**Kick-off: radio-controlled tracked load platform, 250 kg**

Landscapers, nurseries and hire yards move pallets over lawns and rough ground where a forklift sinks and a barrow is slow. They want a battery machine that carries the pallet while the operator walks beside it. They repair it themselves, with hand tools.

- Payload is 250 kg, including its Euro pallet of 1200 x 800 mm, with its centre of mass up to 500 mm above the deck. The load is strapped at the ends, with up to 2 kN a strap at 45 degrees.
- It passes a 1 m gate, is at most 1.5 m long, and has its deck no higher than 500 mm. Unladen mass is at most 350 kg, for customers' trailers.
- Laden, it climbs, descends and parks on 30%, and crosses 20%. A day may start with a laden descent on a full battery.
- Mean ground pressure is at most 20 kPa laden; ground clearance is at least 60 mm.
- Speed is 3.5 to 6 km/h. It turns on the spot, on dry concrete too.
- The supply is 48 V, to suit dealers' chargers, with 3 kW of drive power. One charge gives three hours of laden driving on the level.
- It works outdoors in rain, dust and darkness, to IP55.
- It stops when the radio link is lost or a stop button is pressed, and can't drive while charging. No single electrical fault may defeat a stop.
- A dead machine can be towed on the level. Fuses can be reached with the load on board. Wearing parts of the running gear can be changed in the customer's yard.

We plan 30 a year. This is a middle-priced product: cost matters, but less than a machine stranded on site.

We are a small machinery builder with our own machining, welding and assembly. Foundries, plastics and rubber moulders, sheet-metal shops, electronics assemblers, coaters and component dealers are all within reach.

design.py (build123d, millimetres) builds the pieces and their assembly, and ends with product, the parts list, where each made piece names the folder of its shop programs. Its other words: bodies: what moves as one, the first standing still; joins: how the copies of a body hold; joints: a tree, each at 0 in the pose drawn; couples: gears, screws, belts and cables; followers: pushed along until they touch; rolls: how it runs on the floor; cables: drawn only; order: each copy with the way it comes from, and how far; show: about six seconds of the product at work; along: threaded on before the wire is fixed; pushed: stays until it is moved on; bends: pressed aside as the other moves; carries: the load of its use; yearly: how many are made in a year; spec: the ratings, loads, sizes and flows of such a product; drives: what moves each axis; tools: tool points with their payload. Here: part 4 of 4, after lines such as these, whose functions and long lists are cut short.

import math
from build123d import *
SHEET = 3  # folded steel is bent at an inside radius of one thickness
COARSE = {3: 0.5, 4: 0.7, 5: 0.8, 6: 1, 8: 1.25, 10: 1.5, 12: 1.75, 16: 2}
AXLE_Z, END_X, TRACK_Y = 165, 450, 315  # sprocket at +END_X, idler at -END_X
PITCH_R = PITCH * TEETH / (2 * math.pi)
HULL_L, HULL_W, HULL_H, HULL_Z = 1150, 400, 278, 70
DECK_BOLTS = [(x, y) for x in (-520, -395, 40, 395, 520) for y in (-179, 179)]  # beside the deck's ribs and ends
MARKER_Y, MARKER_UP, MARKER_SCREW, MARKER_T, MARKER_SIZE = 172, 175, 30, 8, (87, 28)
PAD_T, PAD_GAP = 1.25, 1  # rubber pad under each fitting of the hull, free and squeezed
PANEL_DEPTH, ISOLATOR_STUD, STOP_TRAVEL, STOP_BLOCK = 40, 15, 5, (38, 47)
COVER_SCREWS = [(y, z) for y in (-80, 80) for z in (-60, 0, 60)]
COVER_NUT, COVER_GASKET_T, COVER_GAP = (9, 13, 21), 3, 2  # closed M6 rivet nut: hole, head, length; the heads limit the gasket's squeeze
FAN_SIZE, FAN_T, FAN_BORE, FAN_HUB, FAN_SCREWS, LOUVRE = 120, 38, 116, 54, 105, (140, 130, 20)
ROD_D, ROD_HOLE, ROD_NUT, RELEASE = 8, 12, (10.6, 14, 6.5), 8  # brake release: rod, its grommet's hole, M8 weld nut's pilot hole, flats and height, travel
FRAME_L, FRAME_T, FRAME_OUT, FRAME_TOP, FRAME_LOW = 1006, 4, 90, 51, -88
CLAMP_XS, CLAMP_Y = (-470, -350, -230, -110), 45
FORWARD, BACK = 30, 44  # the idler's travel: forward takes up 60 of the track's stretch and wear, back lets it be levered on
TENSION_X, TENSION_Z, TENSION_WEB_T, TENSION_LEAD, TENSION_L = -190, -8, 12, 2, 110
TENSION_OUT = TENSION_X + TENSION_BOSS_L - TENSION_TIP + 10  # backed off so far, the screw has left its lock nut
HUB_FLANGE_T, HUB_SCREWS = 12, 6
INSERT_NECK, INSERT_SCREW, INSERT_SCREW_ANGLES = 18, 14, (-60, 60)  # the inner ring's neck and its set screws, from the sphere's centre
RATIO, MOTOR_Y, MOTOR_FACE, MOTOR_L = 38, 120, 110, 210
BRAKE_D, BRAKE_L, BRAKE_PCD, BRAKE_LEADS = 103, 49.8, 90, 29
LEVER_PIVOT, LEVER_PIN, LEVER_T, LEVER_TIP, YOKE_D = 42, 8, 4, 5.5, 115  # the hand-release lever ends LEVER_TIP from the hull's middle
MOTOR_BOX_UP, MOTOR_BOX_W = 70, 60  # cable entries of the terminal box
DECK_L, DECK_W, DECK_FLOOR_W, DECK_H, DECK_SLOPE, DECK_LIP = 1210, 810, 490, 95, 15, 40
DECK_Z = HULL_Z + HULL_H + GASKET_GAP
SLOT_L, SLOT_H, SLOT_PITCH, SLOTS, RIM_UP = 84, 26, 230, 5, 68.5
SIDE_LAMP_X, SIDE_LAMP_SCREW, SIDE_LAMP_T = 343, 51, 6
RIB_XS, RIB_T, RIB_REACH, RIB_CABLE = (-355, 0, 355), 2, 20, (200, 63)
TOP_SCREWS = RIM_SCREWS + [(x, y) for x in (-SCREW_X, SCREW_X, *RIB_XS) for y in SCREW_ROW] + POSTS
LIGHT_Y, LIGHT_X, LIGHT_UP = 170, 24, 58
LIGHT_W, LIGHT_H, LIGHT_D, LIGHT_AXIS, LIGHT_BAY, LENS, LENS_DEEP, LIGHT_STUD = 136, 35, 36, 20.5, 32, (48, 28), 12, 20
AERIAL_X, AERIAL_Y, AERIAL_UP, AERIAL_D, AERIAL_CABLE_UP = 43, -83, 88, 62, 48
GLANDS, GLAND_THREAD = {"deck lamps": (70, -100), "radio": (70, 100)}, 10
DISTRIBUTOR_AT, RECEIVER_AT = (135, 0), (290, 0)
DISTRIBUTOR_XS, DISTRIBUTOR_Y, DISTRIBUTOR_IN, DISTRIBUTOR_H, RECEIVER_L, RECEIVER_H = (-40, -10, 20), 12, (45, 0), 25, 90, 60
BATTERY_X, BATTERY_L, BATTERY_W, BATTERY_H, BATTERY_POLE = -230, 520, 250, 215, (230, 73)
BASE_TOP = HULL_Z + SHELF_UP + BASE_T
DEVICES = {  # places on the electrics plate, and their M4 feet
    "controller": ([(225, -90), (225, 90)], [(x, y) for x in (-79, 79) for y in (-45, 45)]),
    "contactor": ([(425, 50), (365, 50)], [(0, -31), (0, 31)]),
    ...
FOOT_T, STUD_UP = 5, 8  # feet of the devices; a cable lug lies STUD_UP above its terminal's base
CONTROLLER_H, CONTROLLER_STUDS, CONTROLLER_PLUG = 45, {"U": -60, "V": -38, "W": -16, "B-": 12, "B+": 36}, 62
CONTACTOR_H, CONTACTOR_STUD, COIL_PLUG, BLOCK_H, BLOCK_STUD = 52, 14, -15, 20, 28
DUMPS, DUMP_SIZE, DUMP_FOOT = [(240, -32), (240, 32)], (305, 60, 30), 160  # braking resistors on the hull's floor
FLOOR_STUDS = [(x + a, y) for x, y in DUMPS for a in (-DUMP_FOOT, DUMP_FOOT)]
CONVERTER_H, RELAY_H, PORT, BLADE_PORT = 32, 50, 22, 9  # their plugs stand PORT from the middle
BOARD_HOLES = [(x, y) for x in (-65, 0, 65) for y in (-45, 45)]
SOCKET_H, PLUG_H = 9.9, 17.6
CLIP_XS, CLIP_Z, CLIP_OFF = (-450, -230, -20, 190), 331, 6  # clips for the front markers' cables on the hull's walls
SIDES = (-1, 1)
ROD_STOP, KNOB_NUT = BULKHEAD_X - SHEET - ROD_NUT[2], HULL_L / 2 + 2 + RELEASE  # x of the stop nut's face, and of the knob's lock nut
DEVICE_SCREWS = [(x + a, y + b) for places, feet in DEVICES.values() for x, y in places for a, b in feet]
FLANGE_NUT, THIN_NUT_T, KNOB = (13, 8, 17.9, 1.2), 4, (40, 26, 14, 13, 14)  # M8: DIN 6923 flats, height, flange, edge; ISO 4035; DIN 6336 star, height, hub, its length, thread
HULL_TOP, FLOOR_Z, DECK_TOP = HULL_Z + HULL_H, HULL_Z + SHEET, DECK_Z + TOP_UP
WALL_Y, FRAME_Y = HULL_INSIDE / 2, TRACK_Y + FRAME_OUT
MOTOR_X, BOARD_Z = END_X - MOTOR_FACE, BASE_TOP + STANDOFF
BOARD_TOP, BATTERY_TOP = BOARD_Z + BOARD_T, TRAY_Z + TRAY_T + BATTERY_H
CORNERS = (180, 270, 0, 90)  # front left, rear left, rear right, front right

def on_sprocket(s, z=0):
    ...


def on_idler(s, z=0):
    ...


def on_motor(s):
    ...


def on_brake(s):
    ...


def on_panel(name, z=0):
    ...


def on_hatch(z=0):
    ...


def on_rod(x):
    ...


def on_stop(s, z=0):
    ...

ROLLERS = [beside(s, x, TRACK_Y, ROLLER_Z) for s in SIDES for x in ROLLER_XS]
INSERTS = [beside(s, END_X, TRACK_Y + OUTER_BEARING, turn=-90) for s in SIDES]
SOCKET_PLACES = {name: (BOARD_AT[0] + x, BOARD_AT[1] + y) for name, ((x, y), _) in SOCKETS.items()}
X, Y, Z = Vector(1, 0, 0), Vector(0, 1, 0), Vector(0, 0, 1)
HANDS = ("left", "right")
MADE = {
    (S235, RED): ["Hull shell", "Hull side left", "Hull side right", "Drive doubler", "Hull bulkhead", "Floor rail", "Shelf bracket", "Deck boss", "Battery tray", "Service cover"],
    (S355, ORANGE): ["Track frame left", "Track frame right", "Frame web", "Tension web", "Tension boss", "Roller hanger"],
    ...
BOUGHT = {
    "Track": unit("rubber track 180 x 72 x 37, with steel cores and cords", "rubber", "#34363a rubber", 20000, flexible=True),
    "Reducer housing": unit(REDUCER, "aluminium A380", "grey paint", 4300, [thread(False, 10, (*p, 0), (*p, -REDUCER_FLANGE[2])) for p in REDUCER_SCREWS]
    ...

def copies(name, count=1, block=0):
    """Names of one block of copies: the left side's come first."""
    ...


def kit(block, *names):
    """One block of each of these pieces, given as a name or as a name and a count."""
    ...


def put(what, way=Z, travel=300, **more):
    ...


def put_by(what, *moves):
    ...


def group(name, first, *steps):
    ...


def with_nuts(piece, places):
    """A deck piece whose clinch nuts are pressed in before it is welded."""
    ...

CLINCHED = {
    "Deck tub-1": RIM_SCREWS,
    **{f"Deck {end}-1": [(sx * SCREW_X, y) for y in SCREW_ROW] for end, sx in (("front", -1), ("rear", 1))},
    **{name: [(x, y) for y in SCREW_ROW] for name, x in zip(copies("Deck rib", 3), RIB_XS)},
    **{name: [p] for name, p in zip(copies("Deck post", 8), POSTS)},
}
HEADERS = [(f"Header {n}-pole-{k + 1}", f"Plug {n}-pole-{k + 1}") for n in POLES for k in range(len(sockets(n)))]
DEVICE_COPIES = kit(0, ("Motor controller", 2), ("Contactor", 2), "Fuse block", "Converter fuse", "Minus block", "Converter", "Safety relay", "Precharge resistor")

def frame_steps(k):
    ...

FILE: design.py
def hull_steps():
    steps = [
        group("bulkhead", ["Hull bulkhead-1"], put(kit(0, "Weld nut"), -X, 40)),
        {"put": ["Hull shell-1"]}, put(copies("Floor stud", len(FLOOR_STUDS)), -Z, 30), put(["@bulkhead", "Hull bulkhead-2", *copies("Floor rail", 2)]), put(kit(0, "Battery tray")),
    ]
    for k, s in enumerate(SIDES):
        for n in (2 * k, 2 * k + 1):
            steps.append(group(f"shelf {n + 1}", kit(n, "Shelf bracket"), put(kit(n, "Shelf nut"), -Z, 20)))
        steps.append(group(f"{HANDS[k]} wall", [f"Hull side {HANDS[k]}-1"], put([*kit(k, "Drive doubler"), f"@shelf {2 * k + 1}", f"@shelf {2 * k + 2}"], -s * Y, 100)))
        steps += [put([f"@{HANDS[k]} wall"], s * Y, 100), *frame_steps(k)]
    steps += [put(kit(0, ("Deck boss", len(DECK_BOLTS)), ("Rail rivet nut", 4))), put(copies("Cover rivet nut", len(COVER_SCREWS)), X, 40), put(kit(0, "Rod grommet"), X, 90)]
    for n, sx in enumerate(SIDES * 2):
        steps.append(put([*kit(n, "Marker lamp", "Marker pad"), f"Marker lens {HANDS[n // 2]}-{n % 2 + 1}"], sx * X, 30))
        steps.append(put_by(kit(n, ("Marker screw", 2)), -sx * 12 * X, (0, -SIDES[n // 2] * 40, 0), 50 * Z, (-sx * 50, 0, 0), 150 * Z))
    return [
        *steps,
        put(kit(0, "Charge socket", "Charge socket pad"), X, 60), put_by(copies("Panel screw", 4, 1), -70 * X, 200 * Z),
        put(copies("Braking resistor", 2)), put(copies("Resistor nut", len(FLOOR_STUDS))),
    ]


def drive_steps(k):
    s, hand = SIDES[k], HANDS[k]
    return [
        group(
            f"{hand} drive", kit(k, "Motor stator", "Motor rotor", "Motor encoder"),
            put(kit(k, "Motor key", "Brake key"), Y, 80),
            put(kit(k, "Brake body", "Brake plate", "Brake rotor", "Brake lever"), -X, 60), put(kit(k, ("Brake screw", 3)), -X, 80),
            put(kit(k, "Reducer housing", "Reducer output", "Reducer input", ("Reducer seal", 2), "Reducer cap"), X, 60), put(kit(k, ("Motor screw", 4)), -X, 300),
            put(kit(k, "Flange O-ring", "Reducer key"), s * Y, 140),
        ),
        put_by([f"@{hand} drive"], -s * 10 * Y, -10.5 * X, -s * 62 * Y, 300 * Z),  # the step forward lets the brakes' levers pass each other
        put(kit(k, ("Reducer screw", 4)), s * Y, 30),
    ]


def release_steps():
    """Flange nut and lock nut are held behind the levers while the rod is screwed through them."""
    return [
        group("release nuts", kit(0, "Release nut"), put(["Release lock nut-1"], X, 20)),
        group("release rod", kit(0, "Release rod"), put(["Release lock nut-2"], X, 30), put(kit(0, "Release knob"), X, 30)),
        put_by(["@release nuts"], 5 * X, 250 * Z), put(["@release rod"], X, 560), put_by(kit(0, "Release stop nut"), -20 * X, 250 * Z),
    ]


def idler_steps(k):
    out, hand = SIDES[k] * Y, HANDS[k]
    clips, seals, rings, washers, bolts = (copies(f"Idler {name}", 2, k) for name in ("circlip", "seal", "ring", "washer", "bolt"))
    bearings = [kit(2 * k + n, "Idler bearing outer", "Idler bearing inner") for n in (0, 1)]
    return [
        group(
            f"{hand} idler", kit(k, "Idler hub"),
            put(clips[:1], out, 40), put(clips[1:], -out, 40), put(bearings[0], out, 40), put(kit(k, "Idler sleeve"), -out, 70), put(bearings[1], -out, 40),
            put(seals[:1], out, 20), put(seals[1:], -out, 20), put(rings[:1], out, 20), put(rings[1:], -out, 20),
            put(kit(k, "Idler disc"), out, 60), put(kit(k, ("Idler screw", HUB_SCREWS)), out, 60),
        ),
        group(
            f"{hand} fork", kit(k, "Fork head"),
            put(kit(k, ("Fork arm", 2)), Z, 60), put([f"@{hand} idler"], -X, 200), put(kit(k, "Idler axle"), out, 130),
            put(washers[:1], out, 20), put(washers[1:], -out, 20), put(bolts[:1], out, 50), put(bolts[1:], -out, 50),
        ),
    ]


def axle_steps(k):
    """The shaft goes in from outside, over both keys; the bearing settles on it, and only then are its bolts tightened."""
    out, hand = SIDES[k] * Y, HANDS[k]
    return [
        group(f"{hand} sprocket", kit(k, "Sprocket hub"), put(kit(k, "Sprocket"), out, 80), put(kit(k, ("Sprocket screw", HUB_SCREWS)), out, 80), put(kit(k, "Hub key"), -out, 100)),
        group(f"{hand} block", kit(k, "Bearing block"), put(kit(k, "Shaft bearing outer", "Shaft bearing inner"), out, 40), put(kit(k, "Bearing cap"), out, 20)),
        put([f"@{hand} block"], X, 120), put([f"@{hand} sprocket"], X, 220), put(kit(k, ("Shaft collar", 2)), X, 170),
        put(kit(k, "Drive shaft"), out, 340), put(kit(k, ("Block bolt", 4)), out, 30), put(kit(k, ("Collar screw", 2)), X, 150),
        *[put([name], (place * Rot(0, 0, a)).x_axis.direction, 20) for place in INSERTS[k:k + 1] for name, a in zip(copies("Bearing screw", 2, k), INSERT_SCREW_ANGLES)],
    ]


def roller_steps(n):
    ends = ((2 * n, SIDES[n // 3] * Y), (2 * n + 1, -SIDES[n // 3] * Y))
    return group(
        f"roller {n + 1}", kit(n, "Roller wheel"),
        *[put(kit(m, "Roller bearing outer", "Roller bearing inner"), way, 40) for m, way in ends], put(kit(n, "Roller axle"), ends[0][1], 180),
        *[put(kit(m, name), way, 70) for m, way in ends for name in ("Axle circlip", "Roller seal")],
    )


def track_steps(k):
    out, hand = SIDES[k] * Y, HANDS[k]
    return [
        *idler_steps(k), *[roller_steps(n) for n in range(3 * k, 3 * k + 3)],
        group(f"{hand} tension screw", kit(k, "Tension screw"), put(kit(k, "Tension lock nut"), -X, 80)),
        put_by([f"@{hand} tension screw"], TENSION_OUT * X, -130 * Z),
        put([f"@{hand} fork"], -X, 480), put(kit(k, "Clamp plate"), Z, 100), put(kit(k, ("Clamp bolt", 8)), Z, 100),
        *axle_steps(k),
        put([f"@roller {n + 1}" for n in range(3 * k, 3 * k + 3)], -Z, 100), put(kit(k, ("Roller bolt", 3)), out, 30),
        {"put": kit(k, "Track"), "in_place": "wound"},
        put(kit(k, "Name plate"), out, 30), put(kit(k, ("Name plate bolt", 6)), out, 30),
    ]


def electrics_steps():
    return [
        put(kit(0, "Isolator body", "Isolator knob", "Isolator pad"), X, 80), put(kit(0, "Charge gauge", "Gauge pad"), X, 60),
        put_by([*copies("Panel screw", 4), "Gauge nut-1"], -70 * X, 120 * Z),
        *[put_by(copies("Cable clip", len(CLIP_XS), k), -s * 60 * Y, 60 * Z) for k, s in enumerate(SIDES)],
        put(kit(0, "Battery")), put(copies("Battery cushion", 4)), put(copies("Battery strap", 2)), put(copies("Strap bolt", 4)),  # the cushions lie sticky side up
        group("board", kit(0, "Control board"), *[put(list(pair), Z, 20) for pair in HEADERS]),
        group(
            "electrics", kit(0, "Electrics plate"),
            put(DEVICE_COPIES + copies("Standoff", len(BOARD_HOLES)), Z, 80), put(copies("Device screw", len(DEVICE_SCREWS)), Z, 80),
            put(kit(0, "Contactor link"), Z, 30), put(copies("Terminal nut", 4), Z, 30), put(["@board"], Z, 80), put(copies("Board screw", len(BOARD_HOLES)), Z, 80),
        ),
        put(["@electrics"], Z, 150), put(copies("Plate bolt", 4), Z, 150),
    ]


def cover_steps():
    """The deck's two leads are plugged in through the hatch before it is closed."""
    return [
        group("cover", kit(0, "Service cover"), put(kit(0, "Fan louvre", "Fan mat"), X, 30), put(kit(0, "Fan"), -X, 30), put(copies("Fan screw", 4), -X, 60)),
        put(kit(0, "Cover gasket"), X, 30), put(["@cover"], X, 60), put(copies("Cover screw", len(COVER_SCREWS)), X, 40),
    ]


def deck_steps():
    steps = []
    for n, turn in enumerate(CORNERS):
        ways = [X.rotate(Axis.Z, turn), Y.rotate(Axis.Z, turn)]
        steps.append(put(kit(n, "Corner lug"), (ways[0] + ways[1]).normalized(), 70))
        steps += [put_by(kit(2 * n + m, "Corner nut"), -45 * way, -25 * ways[1 - m], 60 * Z) for m, way in enumerate(ways)]
        steps += [put(kit(2 * n + m, "Corner screw"), way, 40) for m, way in enumerate(ways)]
    for n, sx in enumerate(SIDES):
        steps += [put(copies("Tall lug", 2, n), sx * X, 30), put_by(copies("Lug nut", 4, n), -sx * 45 * X, 80 * Z), put(copies("Lug bolt", 4, n), sx * X, 40)]
    steps += [put(copies("End grommet", 2), -X, 90), put(["End grommet-3"], X, 100), put_by(copies("Rib grommet", 2), -30 * X, 60 * Z), put_by(copies("Rib grommet", 7)[2:], 30 * X, 60 * Z)]
    for k, s in enumerate(SIDES):
        steps += [put(kit(k, "Work light body", "Work light bracket", ("Work light lens", 2)), Z, 90), put(kit(k, "Light washer"), -Z, 50), put(kit(k, "Light nut"), -Z, 50)]
        steps += [put(kit(k, "Stop button body", "Stop button head", "Stop button pad"), X, 40), put_by(kit(k, "Stop button nut"), -60 * X, 100 * Z), put_by(kit(k, "Stop button contacts"), -40 * X, 100 * Z)]
        steps += [*[put(kit(n, "Side lamp", "Side lamp lens", "Side lamp boot"), s * Y, 30) for n in (2 * k, 2 * k + 1)], put(kit(k, ("Side lamp screw", 4)), s * Y, 30)]
        steps.append(put_by(kit(k, ("Side lamp nut", 4)), -s * 50 * Y, 60 * Z))
    return [
        *[with_nuts(piece, places) for piece, places in CLINCHED.items()],
        group(
            "deck", ["@Deck tub-1"],
            put(copies("Deck stud", 4), -Z, 30),
            *[put([f"@{name}"], X * (1 if x > 0 else -1), 1000) for name, x in zip(("Deck rib-2", "Deck rib-1", "Deck rib-3"), (0, -1, 1))],
            put([f"@{name}" for name in copies("Deck post", 8)], Z, 110), put(["@Deck front-1"], -X, 60), put(["@Deck rear-1"], X, 60),
            put(kit(0, ("Guard top", 2), ("Guard bottom", 2)), -X, 30), put(kit(0, "Aerial bracket"), X, 30),
            *steps,
            put(kit(0, "Aerial"), Z, 40), put(kit(0, "Aerial nut"), -Z, 100),
            put(kit(0, ("Cable gland", 2), ("Gland ring", 2), ("Gland seal", 2), "Lamp distributor", "Radio receiver"), Z, 120), put(copies("Gland nut", 2), -Z, 30), put(copies("Stud nut", 4), Z, 120),
            *[put(kit(n, "Vent", "Vent pad"), Z, 120) for n in (0, 1)], put(copies("Vent nut", 2), -Z, 30),
        ),
        put(kit(0, "Hull gasket"), Z, 30), put(["@deck"], Z, 100), put(copies("Deck bolt", len(DECK_BOLTS)), Z, 230),
        put(kit(0, "Deck top"), Z, 120), put(copies("Top screw", len(TOP_SCREWS)), Z, 120),
        put(kit(0, *[f"Transmitter {part}" for part in ("housing", "panel", "guard", "stop", "belt")], ("Transmitter joystick", 2), ("Transmitter switch", 5)), Z, 120),
    ]


def side_bodies(k):
    hand = HANDS[k]
    return {
        f"{hand} sprocket": kit(
            k, "Sprocket", "Sprocket hub", ("Sprocket screw", HUB_SCREWS), "Drive shaft", "Hub key", "Reducer key",
            ("Shaft collar", 2), ("Collar screw", 2), "Shaft bearing inner", ("Bearing screw", 2), "Reducer output",
        ),
        f"{hand} brake lever": kit(k, "Brake lever"),
        f"{hand} stop button": kit(k, "Stop button head"),
        f"{hand} rotor": kit(k, "Motor rotor", "Motor key", "Brake key", "Brake rotor", "Reducer input"),
        f"{hand} fork": kit(k, ("Fork arm", 2), "Fork head", "Clamp plate", ("Clamp bolt", 8), "Idler axle", "Idler sleeve", ("Idler ring", 2), ("Idler bearing inner", 2), ("Idler washer", 2), ("Idler bolt", 2)),
        f"{hand} tension screw": kit(k, "Tension screw"),
        f"{hand} idler": kit(k, "Idler disc", "Idler hub", ("Idler screw", HUB_SCREWS), ("Idler bearing outer", 2), ("Idler circlip", 2), ("Idler seal", 2)),
        **{f"wheel {m + 1}": kit(m, "Roller wheel", ("Roller bearing outer", 2), ("Roller seal", 2)) for m in range(3 * k, 3 * k + 3)},
    }


def joint(name, kind, at, axis, on="frame", **more):
    return {"name": name, "type": kind, "on": on, "moves": name, "at": list(at), "axis": list(axis), **more}


def side_joints(k):
    s, hand = SIDES[k], HANDS[k]
    screw_at = (TENSION_X, s * TRACK_Y, AXLE_Z + TENSION_Z)
    return [
        joint(f"{hand} sprocket", "hinge", on_sprocket(s).position, -Y),
        joint(f"{hand} rotor", "hinge", on_motor(s).position, X),
        joint(f"{hand} tension screw", "screw", screw_at, -X, pitch=TENSION_LEAD, range=[-360 * TENSION_OUT / TENSION_LEAD, 360 * FORWARD / TENSION_LEAD], comes_out=True),
        joint(f"{hand} fork", "slide", (CLAMP_XS[1], s * TRACK_Y, AXLE_Z + FRAME_TOP), -X, range=[-BACK, FORWARD], holds_by=[f"Clamp plate-{k + 1}", f"Track frame {hand}-1"]),
        joint(f"{hand} idler", "hinge", on_idler(s).position, -Y, on=f"{hand} fork"),
        *[joint(f"wheel {m + 1}", "hinge", ROLLERS[m].position, -Y) for m in range(3 * k, 3 * k + 3)],
        joint(f"{hand} brake lever", "hinge", (on_brake(s) * Pos(0, 0, LEVER_PIVOT)).position, -s * Z, range=[0, math.degrees(RELEASE / (MOTOR_Y - FLANGE_NUT[2] / 2))]),
        joint(f"{hand} stop button", "slide", on_stop(s).position, -X, range=[0, STOP_TRAVEL], holds_by=kit(k, "Stop button head", "Stop button body")),
    ]


def side_couples(k):
    drive, wheels = f"{HANDS[k]} sprocket", {f"{HANDS[k]} idler": f"Idler disc-{k + 1}", **{f"wheel {m + 1}": f"Roller wheel-{m + 1}" for m in range(3 * k, 3 * k + 3)}}
    return [
        {"follows": f"{HANDS[k]} rotor", "drive": drive, "ratio": -SIDES[k] * RATIO, "between": kit(k, "Reducer input", "Reducer output"), "unit": True},
        *[{"follows": name, "drive": drive, "between": [wheel, f"Sprocket-{k + 1}"], "belt": f"Track-{k + 1}"} for name, wheel in wheels.items()],
    ]


def side_joins(k):
    wall, frame = f"Hull side {HANDS[k]}-1", f"Track frame {HANDS[k]}-1"
    return [
        *[[c, wall, "weld"] for c in ["Hull shell-1", *copies("Hull bulkhead", 2), frame, *kit(k, "Drive doubler", ("Shelf bracket", 2))]],
        *[[c, wall, "glue"] for c in copies("Cable clip", len(CLIP_XS), k)],
        *[[c, wall, "weld"] for c in copies("Deck boss", len(DECK_BOLTS))[k::2]],
        *[[*pair, "glue"] for pair in zip(copies(f"Marker lens {HANDS[k]}", 2), copies("Marker lamp", 2, k))],
        *[[*pair, "glue"] for pair in zip(copies("Side lamp lens", 2, k), copies("Side lamp", 2, k))],
        *[[c, f"Work light body-{k + 1}", "glue"] for c in copies("Work light lens", 2, k)],
        *[[c, frame, "weld"] for c in kit(k, ("Frame web", 2), "Tension web", ("Roller hanger", 3))],
        [*kit(k, "Tension boss", "Tension web"), "weld"],
        *[[c, frame, "press"] for c in copies("Frame clinch nut", 6, k)],
        *[[c, f"Fork head-{k + 1}", "weld"] for c in copies("Fork arm", 2, k)],
        *[[c, f"Idler hub-{k + 1}", "press"] for c in kit(k, ("Idler bearing outer", 2), ("Idler seal", 2))],
        *[[c, f"Roller wheel-{m + 1}", "press"] for m in range(3 * k, 3 * k + 3) for c in kit(m, ("Roller bearing outer", 2), ("Roller seal", 2))],
    ]


JOINS = [
    *side_joins(0), *side_joins(1),
    *[[c, "Hull shell-1", "weld"] for c in kit(0, ("Hull bulkhead", 2), ("Floor rail", 2))],
    ["Weld nut-1", "Hull bulkhead-1", "weld"],
    *[[c, "Hull shell-1", "press"] for c in copies("Floor stud", len(FLOOR_STUDS))],
    *[[c, "Hull shell-1", "crimp"] for c in copies("Cover rivet nut", len(COVER_SCREWS))],
    *[["Battery tray-1", c, "weld"] for c in copies("Floor rail", 2)],
    *[[c, f"Battery strap-{n // 2 + 1}", "glue"] for n, c in enumerate(copies("Battery cushion", 4))],
    *[[c, f"Floor rail-{n // 2 + 1}", "crimp"] for n, c in enumerate(copies("Rail rivet nut", 4))],
    *[[*kit(n, "Shelf nut", "Shelf bracket"), "press"] for n in range(4)],
    *[[c, "Deck tub-1", "weld"] for c in kit(0, "Deck front", "Deck rear", ("Deck rib", 3), ("Deck post", 8))],
    *[[c, "Deck front-1", "weld"] for c in kit(0, ("Guard top", 2), ("Guard bottom", 2))],
    ["Aerial bracket-1", "Deck rear-1", "weld"],
    *[[f"Deck clinch nut-{TOP_SCREWS.index(p) + 1}", piece, "press"] for piece, places in CLINCHED.items() for p in places],
    *[[c, "Deck tub-1", "press"] for c in copies("Deck stud", 4)],
    *[[header, "Control board-1", "solder"] for header, _ in HEADERS],
    ["Transmitter housing-1", "Deck top-1", "rests"],
]


def cable(d, colour, *corners):
    """A cable through these corners, each rounded at a little over three diameters."""
    points = [Vector(p) for p in corners]
    ways = [(b - a).normalized() for a, b in zip(points, points[1:])]
    through = [(points[0], ways[0])]
    for p, a, b in zip(points[1:], ways, ways[1:]):
        lead = 3.15 * d * math.tan(math.radians(a.get_angle(b)) / 2)
        through += [(p - a * lead, a), (p + b * lead, b)]
    return {"d": d, "finish": f"{colour} rubber", "through": [["frame", list(p), list(way)] for p, way in [*through, (points[-1], ways[-1])]]}


def terminal(name, height, x=0, y=0, number=0):
    at = DEVICES[name][0][number]
    return Vector(at[0] + x, at[1] + y, BASE_TOP + height + STUD_UP)


def plug_top(name):
    return Vector(*SOCKET_PLACES[name], BOARD_TOP + PLUG_H)


def over(point, z):
    return Vector(point.X, point.Y, z)


def jumper(start, end, lane, d=4, colour="grey"):
    """Up from one terminal, along at the height of its lane, and down to the other."""
    return cable(d, colour, start, over(start, lane), over(end, lane), end)


def panel_back(name, y=0, z=0):
    return on_panel(name, -PANEL_DEPTH).position + (0, y, z)


def power_cables():
    poles = [Vector(BATTERY_X + BATTERY_POLE[0], s * BATTERY_POLE[1], BATTERY_TOP + STUD_UP) for s in SIDES]
    fuse_charge, fuse_in, fuse_main = (terminal("fuse", BLOCK_H, y=k * BLOCK_STUD) for k in (-1, 0, 1))
    blade_out, blade_in = (terminal("blade", BLOCK_H, y=s * BLADE_PORT) for s in SIDES)
    minus = [terminal("minus", BLOCK_H, y=k * BLOCK_STUD) for k in (-1, 0, 1)]
    _, k1_in, k2_out, k2_in = (terminal("contactor", CONTACTOR_H, s * CONTACTOR_STUD, number=n) for n in (0, 1) for s in SIDES)
    switch_in, switch_out = (panel_back("isolator", z=s * ISOLATOR_STUD) - STUD_UP * X for s in SIDES)
    charge = [panel_back("charge", s * 7) for s in SIDES]
    resistor = [terminal("resistor", BLOCK_H, s * PORT) for s in SIDES]
    converter = terminal("converter", CONVERTER_H, -PORT)
    runs = [  # a 25 mm2 cable runs straight for 35 at each end, the length of its lug
        cable(10, "red", poles[0], poles[0] + 50 * X, (90, -20, 305), (140, -20, fuse_in.Z), (300, -20, fuse_in.Z), fuse_in - 130 * X, fuse_in),
        cable(10, "black", poles[1], poles[1] + 46 * X, minus[2] - 20 * X, minus[2]),
        cable(10, "red", fuse_main, switch_in - 50 * Y, switch_in),
        cable(10, "red", switch_out, (switch_out.X, k1_in.Y, switch_out.Z), k1_in),
        jumper(k2_in + 6 * Z, resistor[0], 340, 3, "red"), jumper(k2_out, resistor[1], 334, 3, "red"),
        jumper(k1_in, blade_in, 341, 4, "red"), jumper(blade_out, converter - 5 * Y, 336, 4, "red"), jumper(minus[2], converter + 5 * Y, 335, 4, "black"),
        cable(5, "red", charge[1], charge[1] - 17 * X, over(charge[1] - 17 * X, fuse_charge.Z), fuse_charge + 35 * X, fuse_charge),
        cable(5, "black", charge[0], charge[0] - 17 * X, over(charge[0] - 17 * X, 300), (480, -140, 300), (322, -140, 300), (322, 29, 300), (250, 29, 284), (135, 29, 284), minus[0]),
    ]
    for k, s in enumerate(SIDES):
        stud = {name: terminal("controller", CONTROLLER_H, x, number=k) for name, x in CONTROLLER_STUDS.items()}
        lane, entry = minus[k].Y, Vector(0, s * (MOTOR_Y + MOTOR_BOX_W / 2), AXLE_Z + MOTOR_BOX_UP)
        chopper = terminal("controller", CONTROLLER_H, CONTROLLER_PLUG + 7, number=k) - 2 * Z
        dump = Vector(chopper.X + 18, DUMPS[k][1] + s * DUMP_SIZE[1] / 2, FLOOR_Z + DUMP_SIZE[2] / 2)
        runs += [
            cable(8, "black", minus[k], over(minus[k], 318), (stud["B-"].X, lane, 318), stud["B-"]),
            cable(8, "red", k2_out, (310, 35 + 20 * s, k2_out.Z), (stud["B+"].X, 35 + 20 * s, k2_out.Z), stud["B+"]),
            *[cable(7, "orange", stud[p], (stud[p].X, s * 174, stud[p].Z), (stud[p].X, s * 174, entry.Z), entry + stud[p].X * X) for p in "UVW"],
            cable(5, "white", chopper, chopper + 18 * X, (dump.X, s * 191, chopper.Z), (dump.X, s * 191, dump.Z), dump),
        ]
    return runs


def signal_cables():
    relay = [terminal("relay", RELAY_H, y=s * PORT) for s in SIDES]
    gauge, auxiliary = panel_back("gauge", z=15), panel_back("isolator", 18)
    pilot, lane_y, lane_z = panel_back("charge", z=8), -160, 295  # the charge socket's contacts; their lead runs beside the electrics plate
    riser = pilot - 13 * X
    brakes, lamps, fan = plug_top("brakes"), plug_top("hull lamps"), on_hatch(COVER_GAP - FAN_T).position + (0, -42, 52)
    runs = [
        jumper(plug_top("supply"), terminal("converter", CONVERTER_H, PORT), 341),
        jumper(plug_top("safety"), relay[1], 337, 5),
        cable(4, "yellow", auxiliary, auxiliary - 22 * X, over(auxiliary - 22 * X, 334), over(relay[0], 334), relay[0]),
        cable(4, "yellow", pilot, riser, over(riser, 262), (riser.X, lane_y, 262), (riser.X, lane_y, lane_z), (135, lane_y, lane_z), (135, lane_y, 334), over(relay[0], 334), relay[0]),
        *[jumper(plug_top("contactors"), terminal("contactor", CONTACTOR_H, y=COIL_PLUG, number=n), 337) for n in (0, 1)],
        jumper(plug_top("battery"), Vector(BATTERY_X + BATTERY_POLE[0], 0, BATTERY_TOP + STUD_UP), 340),
        cable(4, "grey", plug_top("gauge"), over(plug_top("gauge"), gauge.Z), gauge),
        cable(4, "grey", lamps, over(lamps, 322), (490, -80, 322), fan - 25 * X, fan),
    ]
    for k, s in enumerate(SIDES):
        hand, outward = HANDS[k], terminal("controller", CONTROLLER_H, CONTROLLER_PLUG, s * (PORT + 13), k) - 2 * Z
        entry = Vector(MOTOR_X - 75, s * (MOTOR_Y + MOTOR_BOX_W / 2), AXLE_Z + MOTOR_BOX_UP)
        coil = Vector(MOTOR_X - MOTOR_L - BRAKE_LEADS, s * MOTOR_Y, AXLE_Z + BRAKE_D / 2 + 8)
        wall, lamp_z = s * (WALL_Y - CLIP_OFF), HULL_Z + MARKER_UP
        runs += [
            cable(6, "green", outward, (outward.X, s * 172, outward.Z), (entry.X, s * 172, entry.Z), entry),
            jumper(plug_top(f"{hand} controller"), terminal("controller", CONTROLLER_H, CONTROLLER_PLUG, -s * PORT, k), 338 - 7 * k),
            cable(4, "blue", coil, over(coil, 243), (coil.X, s * 185, 243), (324, s * 185, 243), (324, s * 185, 310), (324, brakes.Y + s * 25, 310), over(brakes, 310), brakes),
            *[cable(4, "grey", lamps, over(lamps, CLIP_Z), (335 if sx < 0 else 420, wall, CLIP_Z), (sx * 480, wall, CLIP_Z), (sx * 550, s * MARKER_Y, lamp_z), (sx * (HULL_L / 2 + PAD_GAP), s * MARKER_Y, lamp_z)) for sx in SIDES],
        ]
    return runs


def deck_cables():
    floor, lane, rim = DECK_Z + SHEET, DECK_Z + RIB_CABLE[1], DECK_Z + RIM_UP
    lamps, radio = (Vector(*GLANDS[name], floor) for name in ("deck lamps", "radio"))
    feed = Vector(*DISTRIBUTOR_AT, floor + DISTRIBUTOR_H + STUD_UP)
    socket, under = Vector(*RECEIVER_AT, DECK_Z + AERIAL_CABLE_UP), 329  # both feeds are unplugged through the hatch, so the deck lifts off untethered
    radio_in = socket + (-RECEIVER_L / 2, 30, 0)
    aerial = Vector(DECK_L / 2 + AERIAL_X, AERIAL_Y, DECK_Z + AERIAL_UP - 14)
    runs = [
        cable(6, "grey", plug_top("deck lamps"), over(plug_top("deck lamps"), 316), (340, -75, 322), (280, -80, under), (110, -80, under), over(lamps, under), over(lamps, lane + 10), over(feed + DISTRIBUTOR_IN, lane + 10), feed + DISTRIBUTOR_IN),
        cable(6, "grey", plug_top("radio"), over(plug_top("radio"), 312), (420, -15, 318), (340, -5, 322), (290, 0, under), over(radio, under), over(radio, socket.Z), radio_in - 30 * X, radio_in),
        cable(3, "black", socket + RECEIVER_L / 2 * X, (450, 0, socket.Z), (580, AERIAL_Y, socket.Z), over(aerial, socket.Z), aerial),
    ]
    for s in SIDES:
        light, front, rear = (feed + (x, s * DISTRIBUTOR_Y, 0) for x in DISTRIBUTOR_XS)
        near, far, light_z = s * (RIB_CABLE[0] - 3), s * (RIB_CABLE[0] + 3), DECK_Z + LIGHT_UP
        stop, loop_in = on_stop(s, -STOP_BLOCK[1]).position, socket + (25, s * RECEIVER_L / 2, 0)
        runs += [
            cable(5, "yellow", stop, stop - 30 * X, (470, s * RIB_CABLE[0], lane), (loop_in.X, s * RIB_CABLE[0], lane), loop_in),
            cable(5, "black", light, over(light, lane), (light.X, near, lane), (-530, near, lane), (-570, s * LIGHT_Y, light_z), (LIGHT_D - 2 * LIGHT_X - DECK_L / 2, s * LIGHT_Y, light_z)),
            cable(5, "black", front, over(front, lane), (front.X, far, lane), (-SIDE_LAMP_X, far, lane), (-SIDE_LAMP_X, s * 300, rim), (-SIDE_LAMP_X, s * DECK_W / 2, rim)),
            cable(5, "black", rear, over(rear, rim), (rear.X, s * 260, rim), (SIDE_LAMP_X, s * 260, rim), (SIDE_LAMP_X, s * DECK_W / 2, rim)),
        ]
    return runs


def drive_by(left, right, seconds):
    return {"move": {"left sprocket": left, "right sprocket": right, "roll": round(math.radians(left + right) / 2 * PITCH_R)}, "seconds": seconds}


product = {
    "name": "Radio-controlled tracked load platform, 250 kg",
    "yearly": 30,
    "pieces": {
        **{name: {"folder": name.lower().replace(" ", "_"), "material": material, "finish": finish} for (material, finish), names in MADE.items() for name in names},
        **BOUGHT,
    },
    "bodies": {
        "frame": ["Hull shell-1"], **side_bodies(0), **side_bodies(1), "isolator": ["Isolator knob-1"],
        "brake release": kit(0, "Release rod", "Release nut", ("Release lock nut", 2), "Release stop nut", "Release knob"),
    },
    "joins": JOINS,
    "joints": [
        *side_joints(0), *side_joints(1),
        joint("brake release", "screw", on_rod(ROD_STOP).position, -X, pitch=COARSE[ROD_D], range=[0, 360 * RELEASE / COARSE[ROD_D]]),
        joint("isolator", "hinge", on_panel("isolator").position, X, range=[0, 90], holds_by=["Isolator knob-1", "Isolator body-1"]),
    ],
    "couples": side_couples(0) + side_couples(1),
    "followers": [
        *[{"joint": f"{hand} fork", "between": kit(k, "Fork head", "Tension screw"), "pushed": True} for k, hand in enumerate(HANDS)],
        *[{"joint": f"{hand} brake lever", "between": [f"Brake lever-{k + 1}", "Release nut-1"], "toward": -1} for k, hand in enumerate(HANDS)],
    ],
    "bends": [kit(k, "Track", "Idler disc") for k in (0, 1)],
    "drives": [{"joint": f"{hand} sprocket", "by": kit(k, "Motor stator", "Motor rotor"), "rated": 160, "peak": 320, "speed": 3000 * 6 / RATIO, "brake": True} for k, hand in enumerate(HANDS)],
    "rolls": {"along": [-1, 0, 0], "wheels": []},
    "tools": [{"on": "Deck top-1", "at": [0, 0, DECK_TOP], "payload_kg": 250}],
    "carries": [{"on": ["Deck top-1"], "newtons": 2450}],
    # 48 V, 150 A: battery, the fuse block's middle stud, 150 A fuse, isolator, contactor 1 (25 mm2), copper link, contactor 2, then 16 mm2 to each motor controller; minus returns by the minus block.
    #   The resistor across contactor 2 precharges the controllers. The charge socket, 30 A, has 6 mm2 leads and the 40 A fuse to itself.
    #   Above 56 V each controller's chopper feeds its braking resistor, 630 W at most: 30% downhill returns 480 W a side, which a full or cold battery refuses.
    # Each motor, 40 A rated and 100 A peak: three phases of 10 mm2 from its controller; encoder, Hall sensors and thermistor by the green cable.
    #   The controllers are set to keep the two sprockets' net torque to 380 N m, and to drop it as the brakes close, so that a laden stop downhill doesn't tip the machine.
    # 24 V, 10 A, fused at 8 A on the board: converter, fed from the isolator through the 10 A blade fuse, to the control board's supply header. The board feeds:
    #   gauge, battery management and both controllers (24 V and CAN); radio receiver (24 V, CAN, stop and start loops; coax to the aerial);
    #   left and right markers, 0.25 A each, and the fan, 0.3 A; the deck's lamp distributor, 1.5 A for two work lights and 1 A for four side lamps.
    # Two stop loops run from the safety relay through the receiver's stop relays and both stop buttons; the isolator's auxiliary contact lies in the first.
    #   The charge socket has a contact in each loop, by its yellow lead, so the machine can't drive while the charger's plug is in.
    # Safe 24 V, two rails of 6 A, one from each contact of the safety relay: the first feeds contactor 1, 0.25 A, and the left brake, 1 A; the second, contactor 2 and the right brake.
    #   Each coil's low-side switch also opens when the other rail drops. A 50 V clamp across each coil lets a brake close in 35 ms.
    #   The relay closes again only on the transmitter's start switch, through the contactors' mirror contacts and the switches of the brakes' levers.
    # Neither pole is joined to the hull. It sheds 360 W on the level and 760 W at rated power: 10 W/K by its walls, 20 W/K by 60 m3/h from fan to vents.
    #   The air inside is then 12 and 25 K warmer; the battery lies ahead of the bulkhead, out of that stream.
    "cables": power_cables() + signal_cables() + deck_cables(),
    # Every screw without a nylon-insert nut goes in with medium-strength thread locker. Fuses and plugs lie behind the rear cover; the deck comes off only for battery and drives.
    "order": [*hull_steps(), *drive_steps(0), *drive_steps(1), *release_steps(), *track_steps(0), *track_steps(1), *electrics_steps(), *deck_steps(), *cover_steps()],
    "show": [{"light": True, "seconds": 0.5}, drive_by(360, 360, 2), drive_by(540, 180, 1.2), drive_by(360, 360, 1.2), drive_by(0, 0, 2)],
    "spec": {
        "size": [1350, 845, None], "volts": 48, "watts": 3000, "ip": 55,
        "grams": 280000,
        "loads": [{"joint": f"{hand} sprocket", "newton_metres": 320} for hand in HANDS],
    },
}
